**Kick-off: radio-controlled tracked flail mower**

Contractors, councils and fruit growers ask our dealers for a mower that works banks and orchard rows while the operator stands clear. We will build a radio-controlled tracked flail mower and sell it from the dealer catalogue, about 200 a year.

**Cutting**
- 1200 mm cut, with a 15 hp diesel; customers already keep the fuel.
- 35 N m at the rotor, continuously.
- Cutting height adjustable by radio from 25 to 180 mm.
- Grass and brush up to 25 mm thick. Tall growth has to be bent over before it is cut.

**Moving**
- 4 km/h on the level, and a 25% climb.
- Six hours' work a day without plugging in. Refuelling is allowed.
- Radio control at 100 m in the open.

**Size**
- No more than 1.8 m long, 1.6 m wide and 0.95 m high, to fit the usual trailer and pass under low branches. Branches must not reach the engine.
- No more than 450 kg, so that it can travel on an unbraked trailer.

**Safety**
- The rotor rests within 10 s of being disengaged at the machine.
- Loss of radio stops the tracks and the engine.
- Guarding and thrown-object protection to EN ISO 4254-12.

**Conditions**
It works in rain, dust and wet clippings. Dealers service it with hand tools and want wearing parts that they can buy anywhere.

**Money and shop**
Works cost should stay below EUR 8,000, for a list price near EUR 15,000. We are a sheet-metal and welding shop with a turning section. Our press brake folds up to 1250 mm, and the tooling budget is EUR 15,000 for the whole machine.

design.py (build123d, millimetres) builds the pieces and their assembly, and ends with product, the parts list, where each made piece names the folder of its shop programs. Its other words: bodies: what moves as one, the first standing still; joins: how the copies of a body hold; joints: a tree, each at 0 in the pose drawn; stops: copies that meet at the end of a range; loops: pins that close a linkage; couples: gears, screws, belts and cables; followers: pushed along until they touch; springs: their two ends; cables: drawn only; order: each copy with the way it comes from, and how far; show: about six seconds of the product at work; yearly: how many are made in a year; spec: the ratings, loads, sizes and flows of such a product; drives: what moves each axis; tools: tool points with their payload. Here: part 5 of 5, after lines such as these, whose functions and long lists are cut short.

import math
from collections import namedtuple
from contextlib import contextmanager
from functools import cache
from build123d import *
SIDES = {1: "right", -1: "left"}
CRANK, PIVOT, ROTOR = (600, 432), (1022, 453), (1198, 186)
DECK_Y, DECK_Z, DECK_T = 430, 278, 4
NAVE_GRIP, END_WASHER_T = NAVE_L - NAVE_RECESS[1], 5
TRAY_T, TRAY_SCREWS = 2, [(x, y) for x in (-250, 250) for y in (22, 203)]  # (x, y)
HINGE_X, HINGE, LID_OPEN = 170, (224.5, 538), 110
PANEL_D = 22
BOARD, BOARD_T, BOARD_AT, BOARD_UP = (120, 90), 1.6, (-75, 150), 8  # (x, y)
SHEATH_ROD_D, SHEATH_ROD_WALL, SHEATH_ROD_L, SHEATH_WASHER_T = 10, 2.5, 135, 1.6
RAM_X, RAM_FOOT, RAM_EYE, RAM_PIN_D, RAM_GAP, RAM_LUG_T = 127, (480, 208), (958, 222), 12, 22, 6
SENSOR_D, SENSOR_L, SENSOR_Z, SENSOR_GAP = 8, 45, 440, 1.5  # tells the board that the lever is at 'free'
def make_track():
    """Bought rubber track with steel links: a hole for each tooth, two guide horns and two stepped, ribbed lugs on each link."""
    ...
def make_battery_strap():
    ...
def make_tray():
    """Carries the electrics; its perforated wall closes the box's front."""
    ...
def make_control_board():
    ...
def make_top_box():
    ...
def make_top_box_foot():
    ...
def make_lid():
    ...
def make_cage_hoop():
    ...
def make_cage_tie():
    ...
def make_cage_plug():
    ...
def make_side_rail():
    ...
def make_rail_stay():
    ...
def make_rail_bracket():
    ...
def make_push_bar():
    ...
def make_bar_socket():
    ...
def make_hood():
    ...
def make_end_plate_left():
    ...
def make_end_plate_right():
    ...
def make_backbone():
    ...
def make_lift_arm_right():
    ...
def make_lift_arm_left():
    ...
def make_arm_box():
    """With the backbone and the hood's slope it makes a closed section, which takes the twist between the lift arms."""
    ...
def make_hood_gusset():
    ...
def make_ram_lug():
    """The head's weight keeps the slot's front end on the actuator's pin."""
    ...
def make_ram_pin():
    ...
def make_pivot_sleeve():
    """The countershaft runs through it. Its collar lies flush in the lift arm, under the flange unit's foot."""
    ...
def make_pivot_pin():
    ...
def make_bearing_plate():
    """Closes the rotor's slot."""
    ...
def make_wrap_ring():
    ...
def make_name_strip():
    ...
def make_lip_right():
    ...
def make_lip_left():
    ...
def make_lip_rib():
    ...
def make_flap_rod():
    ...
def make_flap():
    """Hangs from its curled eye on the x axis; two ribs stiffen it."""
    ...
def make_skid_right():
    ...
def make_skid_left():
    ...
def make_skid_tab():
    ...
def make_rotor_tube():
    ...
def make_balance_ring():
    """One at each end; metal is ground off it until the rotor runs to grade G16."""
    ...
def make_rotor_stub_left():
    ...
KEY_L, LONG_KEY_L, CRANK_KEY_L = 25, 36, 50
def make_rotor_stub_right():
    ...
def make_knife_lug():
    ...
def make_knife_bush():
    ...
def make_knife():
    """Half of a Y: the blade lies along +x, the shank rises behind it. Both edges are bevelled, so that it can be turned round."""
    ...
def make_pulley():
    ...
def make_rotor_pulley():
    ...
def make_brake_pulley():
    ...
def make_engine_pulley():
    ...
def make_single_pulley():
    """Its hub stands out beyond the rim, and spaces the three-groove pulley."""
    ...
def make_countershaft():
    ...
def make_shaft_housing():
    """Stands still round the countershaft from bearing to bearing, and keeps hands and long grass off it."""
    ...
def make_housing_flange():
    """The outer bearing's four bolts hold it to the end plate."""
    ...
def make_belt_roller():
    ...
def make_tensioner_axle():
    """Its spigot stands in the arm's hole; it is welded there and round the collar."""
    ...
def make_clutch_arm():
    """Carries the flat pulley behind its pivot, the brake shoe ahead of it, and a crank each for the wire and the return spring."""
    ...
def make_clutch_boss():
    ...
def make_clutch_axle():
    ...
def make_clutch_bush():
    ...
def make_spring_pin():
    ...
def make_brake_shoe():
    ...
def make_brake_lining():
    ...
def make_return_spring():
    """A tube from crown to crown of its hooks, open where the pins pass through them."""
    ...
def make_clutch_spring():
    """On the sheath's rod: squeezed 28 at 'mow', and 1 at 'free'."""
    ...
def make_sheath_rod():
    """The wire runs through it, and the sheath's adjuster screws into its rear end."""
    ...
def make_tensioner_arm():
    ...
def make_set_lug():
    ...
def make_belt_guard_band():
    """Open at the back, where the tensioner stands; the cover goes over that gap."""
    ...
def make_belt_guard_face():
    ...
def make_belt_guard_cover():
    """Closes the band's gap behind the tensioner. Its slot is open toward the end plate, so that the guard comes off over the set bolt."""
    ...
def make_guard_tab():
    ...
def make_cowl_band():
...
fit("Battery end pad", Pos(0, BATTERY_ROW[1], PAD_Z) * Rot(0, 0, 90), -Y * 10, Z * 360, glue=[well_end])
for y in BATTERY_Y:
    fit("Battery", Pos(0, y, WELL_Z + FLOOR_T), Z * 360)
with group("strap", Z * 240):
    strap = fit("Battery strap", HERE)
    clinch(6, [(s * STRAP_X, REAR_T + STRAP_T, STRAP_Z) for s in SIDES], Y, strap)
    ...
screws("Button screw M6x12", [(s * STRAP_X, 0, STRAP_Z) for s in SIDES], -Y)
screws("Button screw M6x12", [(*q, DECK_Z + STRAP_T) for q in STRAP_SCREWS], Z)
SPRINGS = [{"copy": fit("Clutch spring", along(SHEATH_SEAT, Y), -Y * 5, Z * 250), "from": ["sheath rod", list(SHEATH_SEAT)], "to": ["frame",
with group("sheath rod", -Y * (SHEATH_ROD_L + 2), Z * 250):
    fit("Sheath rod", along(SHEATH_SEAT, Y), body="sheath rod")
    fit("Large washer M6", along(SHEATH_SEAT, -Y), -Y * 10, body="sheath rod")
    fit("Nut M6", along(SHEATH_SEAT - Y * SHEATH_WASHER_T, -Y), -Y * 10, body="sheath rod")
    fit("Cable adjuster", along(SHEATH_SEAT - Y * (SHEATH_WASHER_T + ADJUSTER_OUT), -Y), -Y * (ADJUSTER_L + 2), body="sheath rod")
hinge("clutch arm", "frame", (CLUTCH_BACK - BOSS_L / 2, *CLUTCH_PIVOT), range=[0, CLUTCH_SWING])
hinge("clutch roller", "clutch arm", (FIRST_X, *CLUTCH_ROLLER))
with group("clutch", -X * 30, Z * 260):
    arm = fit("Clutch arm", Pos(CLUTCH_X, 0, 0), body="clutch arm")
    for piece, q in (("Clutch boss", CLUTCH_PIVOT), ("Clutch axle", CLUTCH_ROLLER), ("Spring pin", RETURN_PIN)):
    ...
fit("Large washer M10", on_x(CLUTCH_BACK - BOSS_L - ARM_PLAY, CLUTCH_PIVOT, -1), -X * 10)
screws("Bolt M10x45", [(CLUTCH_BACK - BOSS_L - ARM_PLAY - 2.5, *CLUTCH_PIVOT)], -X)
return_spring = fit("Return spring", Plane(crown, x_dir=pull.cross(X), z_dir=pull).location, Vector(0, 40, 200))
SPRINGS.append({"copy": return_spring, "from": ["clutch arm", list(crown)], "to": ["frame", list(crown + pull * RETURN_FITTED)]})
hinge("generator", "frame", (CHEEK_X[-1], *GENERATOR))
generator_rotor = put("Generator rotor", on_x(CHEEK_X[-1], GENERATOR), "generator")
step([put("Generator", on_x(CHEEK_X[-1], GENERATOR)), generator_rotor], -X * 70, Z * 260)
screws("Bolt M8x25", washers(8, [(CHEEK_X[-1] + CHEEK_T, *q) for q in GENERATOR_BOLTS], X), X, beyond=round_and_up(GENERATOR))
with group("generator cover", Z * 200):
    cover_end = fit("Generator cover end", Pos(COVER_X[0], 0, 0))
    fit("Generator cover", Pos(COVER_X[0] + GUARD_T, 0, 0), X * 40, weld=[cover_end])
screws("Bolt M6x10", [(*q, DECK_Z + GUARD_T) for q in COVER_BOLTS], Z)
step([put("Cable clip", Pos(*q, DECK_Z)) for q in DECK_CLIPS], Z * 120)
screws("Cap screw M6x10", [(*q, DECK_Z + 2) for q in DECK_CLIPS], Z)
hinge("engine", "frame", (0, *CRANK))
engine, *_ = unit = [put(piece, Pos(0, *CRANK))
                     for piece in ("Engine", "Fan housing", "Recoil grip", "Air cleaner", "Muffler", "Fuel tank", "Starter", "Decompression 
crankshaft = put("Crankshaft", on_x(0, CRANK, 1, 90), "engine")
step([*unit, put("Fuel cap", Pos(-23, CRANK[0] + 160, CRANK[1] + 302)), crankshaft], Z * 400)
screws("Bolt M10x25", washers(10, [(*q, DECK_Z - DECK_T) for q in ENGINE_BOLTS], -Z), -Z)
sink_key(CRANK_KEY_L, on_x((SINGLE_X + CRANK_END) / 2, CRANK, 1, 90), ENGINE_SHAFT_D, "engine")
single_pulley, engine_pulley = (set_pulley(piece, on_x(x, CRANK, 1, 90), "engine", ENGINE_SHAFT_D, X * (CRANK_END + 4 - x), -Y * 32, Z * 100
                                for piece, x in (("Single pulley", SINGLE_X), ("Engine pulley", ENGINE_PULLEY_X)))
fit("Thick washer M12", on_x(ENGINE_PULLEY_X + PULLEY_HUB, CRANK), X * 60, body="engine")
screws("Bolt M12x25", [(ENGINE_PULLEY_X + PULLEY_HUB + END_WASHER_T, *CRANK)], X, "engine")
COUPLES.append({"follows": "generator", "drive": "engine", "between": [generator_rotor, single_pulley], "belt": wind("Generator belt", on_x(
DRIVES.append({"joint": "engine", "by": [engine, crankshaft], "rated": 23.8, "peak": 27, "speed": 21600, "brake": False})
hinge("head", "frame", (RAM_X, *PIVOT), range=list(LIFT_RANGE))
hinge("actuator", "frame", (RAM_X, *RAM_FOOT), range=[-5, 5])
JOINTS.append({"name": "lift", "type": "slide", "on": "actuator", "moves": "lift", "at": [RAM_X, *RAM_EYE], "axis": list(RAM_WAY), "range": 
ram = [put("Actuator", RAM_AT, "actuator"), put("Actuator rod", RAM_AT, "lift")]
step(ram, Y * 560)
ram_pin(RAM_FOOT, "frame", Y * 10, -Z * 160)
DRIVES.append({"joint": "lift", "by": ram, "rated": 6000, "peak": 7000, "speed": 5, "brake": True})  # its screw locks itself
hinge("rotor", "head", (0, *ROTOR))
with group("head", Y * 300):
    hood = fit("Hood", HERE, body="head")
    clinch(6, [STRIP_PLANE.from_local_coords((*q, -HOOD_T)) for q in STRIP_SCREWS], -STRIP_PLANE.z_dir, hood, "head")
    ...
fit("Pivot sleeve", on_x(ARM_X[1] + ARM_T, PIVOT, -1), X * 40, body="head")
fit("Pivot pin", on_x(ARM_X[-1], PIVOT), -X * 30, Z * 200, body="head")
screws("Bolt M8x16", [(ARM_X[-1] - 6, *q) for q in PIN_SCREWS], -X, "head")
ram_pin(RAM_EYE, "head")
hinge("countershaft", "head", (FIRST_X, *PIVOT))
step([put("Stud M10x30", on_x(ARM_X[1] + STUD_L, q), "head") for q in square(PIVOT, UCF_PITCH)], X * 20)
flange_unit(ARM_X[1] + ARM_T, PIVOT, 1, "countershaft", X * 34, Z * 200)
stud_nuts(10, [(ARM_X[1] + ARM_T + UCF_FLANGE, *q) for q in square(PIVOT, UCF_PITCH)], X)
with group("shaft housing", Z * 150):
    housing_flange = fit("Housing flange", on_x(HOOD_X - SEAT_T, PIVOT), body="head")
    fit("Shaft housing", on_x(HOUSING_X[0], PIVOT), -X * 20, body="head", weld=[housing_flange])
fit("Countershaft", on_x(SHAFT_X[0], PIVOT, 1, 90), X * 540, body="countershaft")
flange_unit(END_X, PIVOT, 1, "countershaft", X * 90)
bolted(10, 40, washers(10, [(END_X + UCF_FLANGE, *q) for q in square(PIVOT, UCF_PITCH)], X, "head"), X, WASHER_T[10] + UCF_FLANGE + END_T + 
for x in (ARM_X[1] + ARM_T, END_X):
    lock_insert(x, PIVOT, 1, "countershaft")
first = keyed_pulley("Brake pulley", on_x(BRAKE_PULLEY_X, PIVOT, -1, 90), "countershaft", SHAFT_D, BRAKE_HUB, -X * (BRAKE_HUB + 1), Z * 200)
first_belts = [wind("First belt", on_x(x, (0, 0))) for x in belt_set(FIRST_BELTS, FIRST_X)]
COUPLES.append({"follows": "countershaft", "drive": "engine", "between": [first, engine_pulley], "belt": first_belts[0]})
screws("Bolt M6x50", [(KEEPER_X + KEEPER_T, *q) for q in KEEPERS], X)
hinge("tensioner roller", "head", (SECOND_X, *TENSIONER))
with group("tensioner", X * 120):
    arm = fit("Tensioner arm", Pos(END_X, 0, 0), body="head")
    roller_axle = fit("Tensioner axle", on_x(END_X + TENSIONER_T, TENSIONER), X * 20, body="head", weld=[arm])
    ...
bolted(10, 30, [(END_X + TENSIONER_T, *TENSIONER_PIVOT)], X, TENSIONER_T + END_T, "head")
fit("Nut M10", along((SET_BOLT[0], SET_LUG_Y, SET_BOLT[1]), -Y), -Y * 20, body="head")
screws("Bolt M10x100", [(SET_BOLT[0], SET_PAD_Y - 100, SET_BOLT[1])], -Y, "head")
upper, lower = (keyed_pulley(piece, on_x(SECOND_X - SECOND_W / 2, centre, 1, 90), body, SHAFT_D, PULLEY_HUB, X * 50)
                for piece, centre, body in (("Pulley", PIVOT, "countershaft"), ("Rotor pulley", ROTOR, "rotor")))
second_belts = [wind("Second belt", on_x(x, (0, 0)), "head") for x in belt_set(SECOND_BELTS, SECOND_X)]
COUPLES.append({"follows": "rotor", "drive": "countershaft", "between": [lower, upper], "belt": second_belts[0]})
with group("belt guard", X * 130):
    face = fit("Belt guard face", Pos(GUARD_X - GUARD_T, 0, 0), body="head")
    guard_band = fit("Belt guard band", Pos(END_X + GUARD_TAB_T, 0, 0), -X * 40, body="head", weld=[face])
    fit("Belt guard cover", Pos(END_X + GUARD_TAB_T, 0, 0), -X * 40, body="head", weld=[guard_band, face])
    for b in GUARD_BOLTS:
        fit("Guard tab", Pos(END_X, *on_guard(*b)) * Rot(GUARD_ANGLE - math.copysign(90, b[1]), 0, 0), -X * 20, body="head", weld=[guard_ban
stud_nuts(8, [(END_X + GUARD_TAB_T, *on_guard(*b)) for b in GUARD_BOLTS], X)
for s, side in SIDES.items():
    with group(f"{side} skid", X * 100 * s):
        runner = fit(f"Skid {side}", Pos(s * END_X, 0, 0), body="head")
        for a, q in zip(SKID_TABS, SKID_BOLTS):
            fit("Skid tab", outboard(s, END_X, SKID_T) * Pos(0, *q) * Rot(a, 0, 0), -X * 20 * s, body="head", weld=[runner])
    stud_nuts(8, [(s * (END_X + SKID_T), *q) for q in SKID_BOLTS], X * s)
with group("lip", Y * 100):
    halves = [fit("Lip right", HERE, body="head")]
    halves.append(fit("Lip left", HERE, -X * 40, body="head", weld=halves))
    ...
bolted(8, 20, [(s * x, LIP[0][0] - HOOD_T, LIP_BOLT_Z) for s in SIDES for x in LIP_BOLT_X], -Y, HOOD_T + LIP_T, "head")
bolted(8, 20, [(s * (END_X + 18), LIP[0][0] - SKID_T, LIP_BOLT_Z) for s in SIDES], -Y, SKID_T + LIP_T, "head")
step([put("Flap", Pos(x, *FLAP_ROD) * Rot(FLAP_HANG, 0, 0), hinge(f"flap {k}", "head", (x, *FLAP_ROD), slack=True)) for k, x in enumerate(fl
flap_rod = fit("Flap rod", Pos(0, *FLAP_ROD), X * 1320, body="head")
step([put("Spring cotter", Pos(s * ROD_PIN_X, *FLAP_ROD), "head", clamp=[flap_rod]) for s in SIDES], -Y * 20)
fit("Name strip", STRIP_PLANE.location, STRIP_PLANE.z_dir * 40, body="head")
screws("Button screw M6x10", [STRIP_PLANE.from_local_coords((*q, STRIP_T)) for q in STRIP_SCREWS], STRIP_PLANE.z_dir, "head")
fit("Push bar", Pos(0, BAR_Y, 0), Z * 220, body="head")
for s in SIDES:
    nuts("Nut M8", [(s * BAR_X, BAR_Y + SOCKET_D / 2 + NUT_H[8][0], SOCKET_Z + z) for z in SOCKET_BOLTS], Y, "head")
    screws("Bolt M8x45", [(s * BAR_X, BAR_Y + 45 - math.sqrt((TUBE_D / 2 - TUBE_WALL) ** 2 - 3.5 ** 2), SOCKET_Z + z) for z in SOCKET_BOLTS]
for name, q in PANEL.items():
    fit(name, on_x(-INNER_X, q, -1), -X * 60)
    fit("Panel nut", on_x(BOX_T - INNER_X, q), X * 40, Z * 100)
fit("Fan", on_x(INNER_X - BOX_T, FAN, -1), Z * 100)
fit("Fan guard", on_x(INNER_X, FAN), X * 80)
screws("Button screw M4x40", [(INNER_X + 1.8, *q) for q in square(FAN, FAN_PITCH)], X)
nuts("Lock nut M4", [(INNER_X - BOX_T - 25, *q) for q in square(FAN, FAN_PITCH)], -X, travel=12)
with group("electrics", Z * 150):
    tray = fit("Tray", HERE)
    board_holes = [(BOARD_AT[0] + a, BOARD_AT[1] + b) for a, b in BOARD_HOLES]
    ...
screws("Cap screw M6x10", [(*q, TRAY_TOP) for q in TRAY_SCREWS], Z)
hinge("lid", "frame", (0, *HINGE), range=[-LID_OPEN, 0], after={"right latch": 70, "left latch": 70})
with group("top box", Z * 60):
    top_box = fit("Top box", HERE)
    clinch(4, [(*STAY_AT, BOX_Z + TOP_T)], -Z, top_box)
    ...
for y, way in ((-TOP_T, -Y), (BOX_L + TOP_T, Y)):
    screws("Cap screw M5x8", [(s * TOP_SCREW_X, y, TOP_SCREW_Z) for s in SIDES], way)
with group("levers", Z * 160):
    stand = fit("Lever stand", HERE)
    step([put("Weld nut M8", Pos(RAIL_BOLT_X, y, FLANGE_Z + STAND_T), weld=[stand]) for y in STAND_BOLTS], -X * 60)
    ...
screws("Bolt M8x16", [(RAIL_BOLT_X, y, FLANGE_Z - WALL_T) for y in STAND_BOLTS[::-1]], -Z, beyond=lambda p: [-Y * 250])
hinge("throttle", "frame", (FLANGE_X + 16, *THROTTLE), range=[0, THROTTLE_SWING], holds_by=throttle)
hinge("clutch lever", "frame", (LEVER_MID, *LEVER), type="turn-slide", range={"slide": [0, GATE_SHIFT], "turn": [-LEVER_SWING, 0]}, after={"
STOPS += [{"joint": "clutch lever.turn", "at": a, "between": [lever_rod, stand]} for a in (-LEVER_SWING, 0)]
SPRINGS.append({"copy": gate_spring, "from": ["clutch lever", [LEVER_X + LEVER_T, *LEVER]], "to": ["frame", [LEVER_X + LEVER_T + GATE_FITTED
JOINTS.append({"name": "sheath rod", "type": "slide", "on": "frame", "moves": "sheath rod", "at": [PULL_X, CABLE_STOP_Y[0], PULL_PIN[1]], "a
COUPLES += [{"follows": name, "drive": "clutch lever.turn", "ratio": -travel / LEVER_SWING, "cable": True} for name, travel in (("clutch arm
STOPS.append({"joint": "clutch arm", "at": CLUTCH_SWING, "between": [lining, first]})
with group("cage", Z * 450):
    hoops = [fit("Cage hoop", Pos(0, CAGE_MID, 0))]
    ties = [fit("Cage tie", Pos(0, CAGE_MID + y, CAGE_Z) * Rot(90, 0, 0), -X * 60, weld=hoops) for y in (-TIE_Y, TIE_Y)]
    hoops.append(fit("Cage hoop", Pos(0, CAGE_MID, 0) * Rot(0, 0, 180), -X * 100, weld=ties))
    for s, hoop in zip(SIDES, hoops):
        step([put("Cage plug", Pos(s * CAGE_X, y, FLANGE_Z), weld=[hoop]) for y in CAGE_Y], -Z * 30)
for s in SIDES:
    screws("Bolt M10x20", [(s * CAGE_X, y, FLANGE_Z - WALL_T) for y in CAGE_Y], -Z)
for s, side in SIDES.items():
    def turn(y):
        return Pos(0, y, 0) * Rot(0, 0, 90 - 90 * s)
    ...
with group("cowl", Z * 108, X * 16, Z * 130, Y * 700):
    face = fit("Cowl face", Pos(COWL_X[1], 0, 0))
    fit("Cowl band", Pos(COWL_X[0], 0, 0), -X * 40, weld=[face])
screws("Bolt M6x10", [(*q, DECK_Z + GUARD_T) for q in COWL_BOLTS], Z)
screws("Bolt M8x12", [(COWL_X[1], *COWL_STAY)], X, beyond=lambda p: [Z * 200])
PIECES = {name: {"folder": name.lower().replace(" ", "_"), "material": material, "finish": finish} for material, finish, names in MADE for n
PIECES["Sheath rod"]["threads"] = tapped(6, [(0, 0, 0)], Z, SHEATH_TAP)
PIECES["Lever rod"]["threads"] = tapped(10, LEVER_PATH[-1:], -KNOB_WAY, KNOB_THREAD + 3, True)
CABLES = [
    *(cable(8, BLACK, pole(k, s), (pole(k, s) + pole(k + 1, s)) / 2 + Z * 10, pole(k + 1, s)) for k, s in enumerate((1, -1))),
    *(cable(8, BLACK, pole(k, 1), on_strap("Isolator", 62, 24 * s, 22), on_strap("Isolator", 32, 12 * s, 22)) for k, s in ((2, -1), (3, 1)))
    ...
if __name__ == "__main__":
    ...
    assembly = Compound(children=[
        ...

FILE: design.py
        *[at * make_track_motor() for at in PLACES["Track motor"]],  # Track motor
        *[at * make_track_motor_shaft() for at in PLACES["Track motor shaft"]],  # Track motor shaft
        *[at * make_square_key() for at in PLACES["Square key"]],  # Square key
        *[at * hex_bolt(10, 20) for at in PLACES["Bolt M10x20"]],  # Bolt M10x20
        *[at * washer(13, 35, END_WASHER_T) for at in PLACES["Thick washer M12"]],  # Thick washer M12
        *[at * hex_bolt(12, 25) for at in PLACES["Bolt M12x25"]],  # Bolt M12x25
        *[at * make_track() for at in PLACES["Track"]],  # Track
        *[at * grommet(DECK_T) for at in PLACES["Deck grommet"]],  # Deck grommet
        *[at * make_battery_pad() for at in PLACES["Battery pad"]],  # Battery pad
        *[at * make_battery_end_pad() for at in PLACES["Battery end pad"]],  # Battery end pad
        *[at * make_battery() for at in PLACES["Battery"]],  # Battery
        *[at * make_battery_strap() for at in PLACES["Battery strap"]],  # Battery strap
        *[at * fuse_holder() for at in PLACES["Control fuse"]],  # Control fuse
        *[at * make_isolator() for at in PLACES["Isolator"]],  # Isolator
        *[at * make_coil_regulator() for at in PLACES["Coil regulator"]],  # Coil regulator
        *[at * cap_screw(4, 8) for at in PLACES["Cap screw M4x8"]],  # Cap screw M4x8
        *[at * button_screw(6, 12) for at in PLACES["Button screw M6x12"]],  # Button screw M6x12
        *[at * nut(10) for at in PLACES["Nut M10"]],  # Nut M10
        *[at * nut(6) for at in PLACES["Nut M6"]],  # Nut M6
        *[at * make_cable_adjuster() for at in PLACES["Cable adjuster"]],  # Cable adjuster
        *[at * make_clutch_arm() for at in PLACES["Clutch arm"]],  # Clutch arm
        *[at * make_clutch_axle() for at in PLACES["Clutch axle"]],  # Clutch axle
        *[at * make_clutch_boss() for at in PLACES["Clutch boss"]],  # Clutch boss
        *[at * make_spring_pin() for at in PLACES["Spring pin"]],  # Spring pin
        *[at * make_brake_shoe() for at in PLACES["Brake shoe"]],  # Brake shoe
        *[at * make_brake_lining() for at in PLACES["Brake lining"]],  # Brake lining
        *[at * make_flat_pulley() for at in PLACES["Flat pulley"]],  # Flat pulley
        *[at * make_flat_pulley_hub() for at in PLACES["Flat pulley hub"]],  # Flat pulley hub
        *[at * hex_bolt(12, 45) for at in PLACES["Bolt M12x45"]],  # Bolt M12x45
        *[at * hex_bolt(10, 45) for at in PLACES["Bolt M10x45"]],  # Bolt M10x45
        *[at * make_belt_roller() for at in PLACES["Belt roller"]],  # Belt roller
        *[at * washer(32.5, 47, 12) for at in PLACES["Outer ring 6005"]],  # Outer ring 6005
        *[at * washer(25, 32, 12) for at in PLACES["Inner ring 6005"]],  # Inner ring 6005
        *[at * make_circlip() for at in PLACES["Circlip"]],  # Circlip
        *[at * nut(8) for at in PLACES["Nut M8"]],  # Nut M8
        *[at * make_cable_eye() for at in PLACES["Cable eye"]],  # Cable eye
        *[at * make_sheath_rod() for at in PLACES["Sheath rod"]],  # Sheath rod
        *[at * washer(6.4, 18, SHEATH_WASHER_T) for at in PLACES["Large washer M6"]],  # Large washer M6
        *[at * hex_bolt(8, 45) for at in PLACES["Bolt M8x45"]],  # Bolt M8x45
        *[at * make_clutch_bush() for at in PLACES["Clutch bush"]],  # Clutch bush
        *[at * washer(10.5, 30, 2.5) for at in PLACES["Large washer M10"]],  # Large washer M10
        *[at * hex_bolt(10, 30) for at in PLACES["Bolt M10x30"]],  # Bolt M10x30
        *[at * make_clutch_spring() for at in PLACES["Clutch spring"]],  # Clutch spring
        *[at * make_return_spring() for at in PLACES["Return spring"]],  # Return spring
        *[at * make_generator_rotor() for at in PLACES["Generator rotor"]],  # Generator rotor
        *[at * make_generator() for at in PLACES["Generator"]],  # Generator
        *[at * washer(8.4, 16, 1.6) for at in PLACES["Washer M8"]],  # Washer M8
        *[at * hex_bolt(8, 25) for at in PLACES["Bolt M8x25"]],  # Bolt M8x25
        *[at * make_generator_cover_end() for at in PLACES["Generator cover end"]],  # Generator cover end
        *[at * make_generator_cover() for at in PLACES["Generator cover"]],  # Generator cover
        *[at * hex_bolt(6, 10) for at in PLACES["Bolt M6x10"]],  # Bolt M6x10
        *[at * make_cable_clip() for at in PLACES["Cable clip"]],  # Cable clip
        *[at * cap_screw(6, 10) for at in PLACES["Cap screw M6x10"]],  # Cap screw M6x10
        *[at * make_engine() for at in PLACES["Engine"]],  # Engine
        *[at * make_fan_housing() for at in PLACES["Fan housing"]],  # Fan housing
        *[at * make_recoil_grip() for at in PLACES["Recoil grip"]],  # Recoil grip
        *[at * make_air_cleaner() for at in PLACES["Air cleaner"]],  # Air cleaner
        *[at * make_muffler() for at in PLACES["Muffler"]],  # Muffler
        *[at * make_fuel_tank() for at in PLACES["Fuel tank"]],  # Fuel tank
        *[at * make_starter() for at in PLACES["Starter"]],  # Starter
        *[at * make_decompression_knob() for at in PLACES["Decompression knob"]],  # Decompression knob
        *[at * make_dipstick() for at in PLACES["Dipstick"]],  # Dipstick
        *[at * make_terminal_boot() for at in PLACES["Terminal boot"]],  # Terminal boot
        *[at * make_crankshaft() for at in PLACES["Crankshaft"]],  # Crankshaft
        *[at * make_fuel_cap() for at in PLACES["Fuel cap"]],  # Fuel cap
        *[at * key(LONG_KEY_L) for at in PLACES["Key 8x7x36"]],  # Key 8x7x36
        *[at * key(CRANK_KEY_L) for at in PLACES["Key 8x7x50"]],  # Key 8x7x50
        *[at * make_single_pulley() for at in PLACES["Single pulley"]],  # Single pulley
        *[at * make_engine_pulley() for at in PLACES["Engine pulley"]],  # Engine pulley
        *[at * set_screw(5, 25) for at in PLACES["Set screw M5x25"]],  # Set screw M5x25
        *[at * set_screw(6, 25) for at in PLACES["Set screw M6x25"]],  # Set screw M6x25
        *[at * make_generator_belt() for at in PLACES["Generator belt"]],  # Generator belt
        *[at * make_actuator() for at in PLACES["Actuator"]],  # Actuator
        *[at * make_actuator_rod() for at in PLACES["Actuator rod"]],  # Actuator rod
        *[at * make_ram_pin() for at in PLACES["Ram pin"]],  # Ram pin
        *[at * make_e_clip() for at in PLACES["E clip"]],  # E clip
        *[at * make_hood() for at in PLACES["Hood"]],  # Hood
        *[at * make_backbone() for at in PLACES["Backbone"]],  # Backbone
        *[at * make_lift_arm_right() for at in PLACES["Lift arm right"]],  # Lift arm right
        *[at * make_hood_gusset() for at in PLACES["Hood gusset"]],  # Hood gusset
        *[at * make_lift_arm_left() for at in PLACES["Lift arm left"]],  # Lift arm left
        *[at * make_arm_box() for at in PLACES["Arm box"]],  # Arm box
        *[at * make_ram_lug() for at in PLACES["Ram lug"]],  # Ram lug
        *[at * make_end_plate_right() for at in PLACES["End plate right"]],  # End plate right
        *[at * make_end_plate_left() for at in PLACES["End plate left"]],  # End plate left
        *[at * make_bar_socket() for at in PLACES["Bar socket"]],  # Bar socket
        *[at * nut(8) for at in PLACES["Weld nut M8"]],  # Weld nut M8
        *[at * weld_stud(10, 35) for at in PLACES["Weld stud M10x35"]],  # Weld stud M10x35
        *[at * make_set_lug() for at in PLACES["Set lug"]],  # Set lug
        *[at * button_screw(6, 6) for at in PLACES["Button screw M6x6"]],  # Button screw M6x6
        *[at * make_rotor_tube() for at in PLACES["Rotor tube"]],  # Rotor tube
        *[at * make_balance_ring() for at in PLACES["Balance ring"]],  # Balance ring
        *[at * make_rotor_stub_right() for at in PLACES["Rotor stub right"]],  # Rotor stub right
        *[at * make_rotor_stub_left() for at in PLACES["Rotor stub left"]],  # Rotor stub left
        *[at * make_knife_lug() for at in PLACES["Knife lug"]],  # Knife lug
        *[at * make_knife_bush() for at in PLACES["Knife bush"]],  # Knife bush
        *[at * make_knife() for at in PLACES["Knife"]],  # Knife
        *[at * hex_bolt(10, 35) for at in PLACES["Bolt M10x35"]],  # Bolt M10x35
        *[at * nut(10, True) for at in PLACES["Lock nut M10"]],  # Lock nut M10
        *[at * make_bearing_plate() for at in PLACES["Bearing plate"]],  # Bearing plate
        *[at * make_wrap_ring() for at in PLACES["Wrap ring"]],  # Wrap ring
        *[at * make_flange_unit() for at in PLACES["Flange unit"]],  # Flange unit
        *[at * make_flange_insert() for at in PLACES["Flange insert"]],  # Flange insert
        *[at * washer(10.5, 20, 2) for at in PLACES["Washer M10"]],  # Washer M10
        *[at * set_screw(6, 6) for at in PLACES["Set screw M6x6"]],  # Set screw M6x6
        *[at * make_bearing_cap() for at in PLACES["Bearing cap"]],  # Bearing cap
        *[at * make_pivot_sleeve() for at in PLACES["Pivot sleeve"]],  # Pivot sleeve
        *[at * make_pivot_pin() for at in PLACES["Pivot pin"]],  # Pivot pin
        *[at * hex_bolt(8, 16) for at in PLACES["Bolt M8x16"]],  # Bolt M8x16
        *[at * hex_bolt(10, 25) for at in PLACES["Bolt M10x25"]],  # Bolt M10x25
        *[at * make_housing_flange() for at in PLACES["Housing flange"]],  # Housing flange
        *[at * make_shaft_housing() for at in PLACES["Shaft housing"]],  # Shaft housing
        *[at * make_countershaft() for at in PLACES["Countershaft"]],  # Countershaft
        *[at * hex_bolt(10, 40) for at in PLACES["Bolt M10x40"]],  # Bolt M10x40
        *[at * make_stud() for at in PLACES["Stud M10x30"]],  # Stud M10x30
        *[at * make_brake_pulley() for at in PLACES["Brake pulley"]],  # Brake pulley
        *[at * hex_bolt(6, 50) for at in PLACES["Bolt M6x50"]],  # Bolt M6x50
        *[at * key(KEY_L) for at in PLACES["Key 8x7x25"]],  # Key 8x7x25
        *[at * make_pulley() for at in PLACES["Pulley"]],  # Pulley
        *[at * make_first_belt() for at in PLACES["First belt"]],  # First belt
        *[at * make_tensioner_arm() for at in PLACES["Tensioner arm"]],  # Tensioner arm
        *[at * make_tensioner_axle() for at in PLACES["Tensioner axle"]],  # Tensioner axle
        *[at * hex_bolt(10, 100) for at in PLACES["Bolt M10x100"]],  # Bolt M10x100
        *[at * make_rotor_pulley() for at in PLACES["Rotor pulley"]],  # Rotor pulley
        *[at * make_second_belt() for at in PLACES["Second belt"]],  # Second belt
        *[at * make_belt_guard_face() for at in PLACES["Belt guard face"]],  # Belt guard face
        *[at * make_belt_guard_band() for at in PLACES["Belt guard band"]],  # Belt guard band
        *[at * make_belt_guard_cover() for at in PLACES["Belt guard cover"]],  # Belt guard cover
        *[at * make_guard_tab() for at in PLACES["Guard tab"]],  # Guard tab
        *[at * make_skid_right() for at in PLACES["Skid right"]],  # Skid right
        *[at * make_skid_tab() for at in PLACES["Skid tab"]],  # Skid tab
        *[at * make_skid_left() for at in PLACES["Skid left"]],  # Skid left
        *[at * make_lip_right() for at in PLACES["Lip right"]],  # Lip right
        *[at * make_lip_left() for at in PLACES["Lip left"]],  # Lip left
        *[at * make_lip_rib() for at in PLACES["Lip rib"]],  # Lip rib
        *[at * hex_bolt(8, 20) for at in PLACES["Bolt M8x20"]],  # Bolt M8x20
        *[at * make_flap() for at in PLACES["Flap"]],  # Flap
        *[at * make_flap_rod() for at in PLACES["Flap rod"]],  # Flap rod
        *[at * make_spring_cotter() for at in PLACES["Spring cotter"]],  # Spring cotter
        *[at * make_name_strip() for at in PLACES["Name strip"]],  # Name strip
        *[at * button_screw(6, 10) for at in PLACES["Button screw M6x10"]],  # Button screw M6x10
        *[at * make_push_bar() for at in PLACES["Push bar"]],  # Push bar
        *[at * make_tray() for at in PLACES["Tray"]],  # Tray
        *[at * washer(3, 4.2, BOARD_UP) for at in PLACES["Standoff"]],  # Standoff
        *[at * clinch_nut(4) for at in PLACES["Clinch nut M4"]],  # Clinch nut M4
        *[at * nut(6, True) for at in PLACES["Lock nut M6"]],  # Lock nut M6
        *[at * grommet(TRAY_T) for at in PLACES["Grommet"]],  # Grommet
        *[at * make_motor_driver() for at in PLACES["Motor driver"]],  # Motor driver
        *[at * make_contactor() for at in PLACES["Contactor"]],  # Contactor
        *[at * fuse_holder() for at in PLACES["Main fuse"]],  # Main fuse
        *[at * fuse_holder() for at in PLACES["Generator fuse"]],  # Generator fuse
        *[at * fuse_holder() for at in PLACES["Charge fuse"]],  # Charge fuse
        *[at * make_control_board() for at in PLACES["Control board"]],  # Control board
        *[at * button_screw(3, 6) for at in PLACES["Button screw M3x6"]],  # Button screw M3x6
        *[at * make_receiver() for at in PLACES["Receiver"]],  # Receiver
        *[at * make_antenna() for at in PLACES["Antenna"]],  # Antenna
        *[at * make_antenna_nut() for at in PLACES["Antenna nut"]],  # Antenna nut
        *[at * make_regulator() for at in PLACES["Regulator"]],  # Regulator
        *[at * make_charging_socket() for at in PLACES["Charging socket"]],  # Charging socket
        *[at * nut(PANEL_D) for at in PLACES["Panel nut"]],  # Panel nut
        *[at * make_stop_button() for at in PLACES["Stop button"]],  # Stop button
        *[at * make_engine_switch() for at in PLACES["Engine switch"]],  # Engine switch
        *[at * make_power_switch() for at in PLACES["Power switch"]],  # Power switch
        *[at * make_fan() for at in PLACES["Fan"]],  # Fan
        *[at * make_fan_guard() for at in PLACES["Fan guard"]],  # Fan guard
        *[at * button_screw(4, 40) for at in PLACES["Button screw M4x40"]],  # Button screw M4x40
        *[at * nut(4, True) for at in PLACES["Lock nut M4"]],  # Lock nut M4
        *[at * make_top_box() for at in PLACES["Top box"]],  # Top box
        *[at * button_screw(4, 6) for at in PLACES["Button screw M4x6"]],  # Button screw M4x6
        *[at * make_top_box_foot() for at in PLACES["Top box foot"]],  # Top box foot
        *[at * make_box_seal() for at in PLACES["Box seal"]],  # Box seal
        *[at * make_lid() for at in PLACES["Lid"]],  # Lid
        *[at * make_latch_keeper() for at in PLACES["Latch keeper"]],  # Latch keeper
        *[at * make_lid_handle() for at in PLACES["Lid handle"]],  # Lid handle
        *[at * button_screw(4, 8) for at in PLACES["Button screw M4x8"]],  # Button screw M4x8
        *[at * make_hinge() for at in PLACES["Hinge"]],  # Hinge
        *[at * make_hinge_leaf() for at in PLACES["Hinge leaf"]],  # Hinge leaf
        *[at * make_latch() for at in PLACES["Latch"]],  # Latch
        *[at * make_latch_lever() for at in PLACES["Latch lever"]],  # Latch lever
        *[at * cap_screw(5, 8) for at in PLACES["Cap screw M5x8"]],  # Cap screw M5x8
        *[at * make_lever_stand() for at in PLACES["Lever stand"]],  # Lever stand
        *[at * make_lever_sensor() for at in PLACES["Lever sensor"]],  # Lever sensor
        *[at * thin_nut(SENSOR_D) for at in PLACES["Sensor nut"]],  # Sensor nut
        *[at * thin_nut(10) for at in PLACES["Thin nut M10"]],  # Thin nut M10
        *[at * make_lever_plate() for at in PLACES["Lever plate"]],  # Lever plate
        *[at * make_lever_rod() for at in PLACES["Lever rod"]],  # Lever rod
        *[at * make_lever_knob() for at in PLACES["Lever knob"]],  # Lever knob
        *[at * make_gate_spring() for at in PLACES["Gate spring"]],  # Gate spring
        *[at * hex_bolt(10, 50) for at in PLACES["Bolt M10x50"]],  # Bolt M10x50
        *[at * make_throttle() for at in PLACES["Throttle"]],  # Throttle
        *[at * make_throttle_lever() for at in PLACES["Throttle lever"]],  # Throttle lever
        *[at * cap_screw(5, 10) for at in PLACES["Cap screw M5x10"]],  # Cap screw M5x10
        *[at * make_cage_hoop() for at in PLACES["Cage hoop"]],  # Cage hoop

        *[at * make_cage_tie() for at in PLACES["Cage tie"]],  # Cage tie
        *[at * make_cage_plug() for at in PLACES["Cage plug"]],  # Cage plug
        *[at * make_side_rail() for at in PLACES["Side rail"]],  # Side rail
        *[at * make_rail_stay() for at in PLACES["Rail stay"]],  # Rail stay
        *[at * make_rail_bracket() for at in PLACES["Rail bracket"]],  # Rail bracket
        *[at * make_cowl_face() for at in PLACES["Cowl face"]],  # Cowl face
        *[at * make_cowl_band() for at in PLACES["Cowl band"]],  # Cowl band
        *[at * hex_bolt(8, 12) for at in PLACES["Bolt M8x12"]],  # Bolt M8x12
    ])

product = {
    "name": "Radio-controlled tracked flail mower",
    "yearly": 200,
    "pieces": PIECES,
    "bodies": BODIES,
    "joins": JOINS,
    "joints": JOINTS,
    "stops": STOPS + [{"joint": "lid", "at": -LID_OPEN, "between": hinges}],  # the wire stay is taut at the same angle and takes a hand's push
    "loops": [{"between": ["lift", "head"], "at": [RAM_X, *RAM_EYE], "axis": [1, 0, 0]}],
    "couples": COUPLES,
    "followers": FOLLOWERS,
    "springs": SPRINGS,
    "drives": DRIVES,
    "tools": [{"on": drum, "at": [0, *ROTOR], "payload_kg": 0}],
    "cables": CABLES,
    "order": STEPS[0],
    "show": [
        {"move": {"lift": 155}, "seconds": 1.5},
        {"move": {"engine": 720, "left track": -180, "right track": 180}, "seconds": 1.5, "steady": True},
        {"move": {"lift": 0, "engine": 1440}, "seconds": 1.5, "steady": True},
        {"move": {"engine": 2880, "left track": -540, "right track": -180}, "seconds": 2, "steady": True},
    ],
    "spec": {"size": [1560, 1380, 820], "grams": 356000, "volts": 48, "watts": 1700,
             "loads": [{"joint": "rotor", "newton_metres": 35}, *({"joint": f"{side} track", "newton_metres": 60} for side in SIDES.values())]},
}
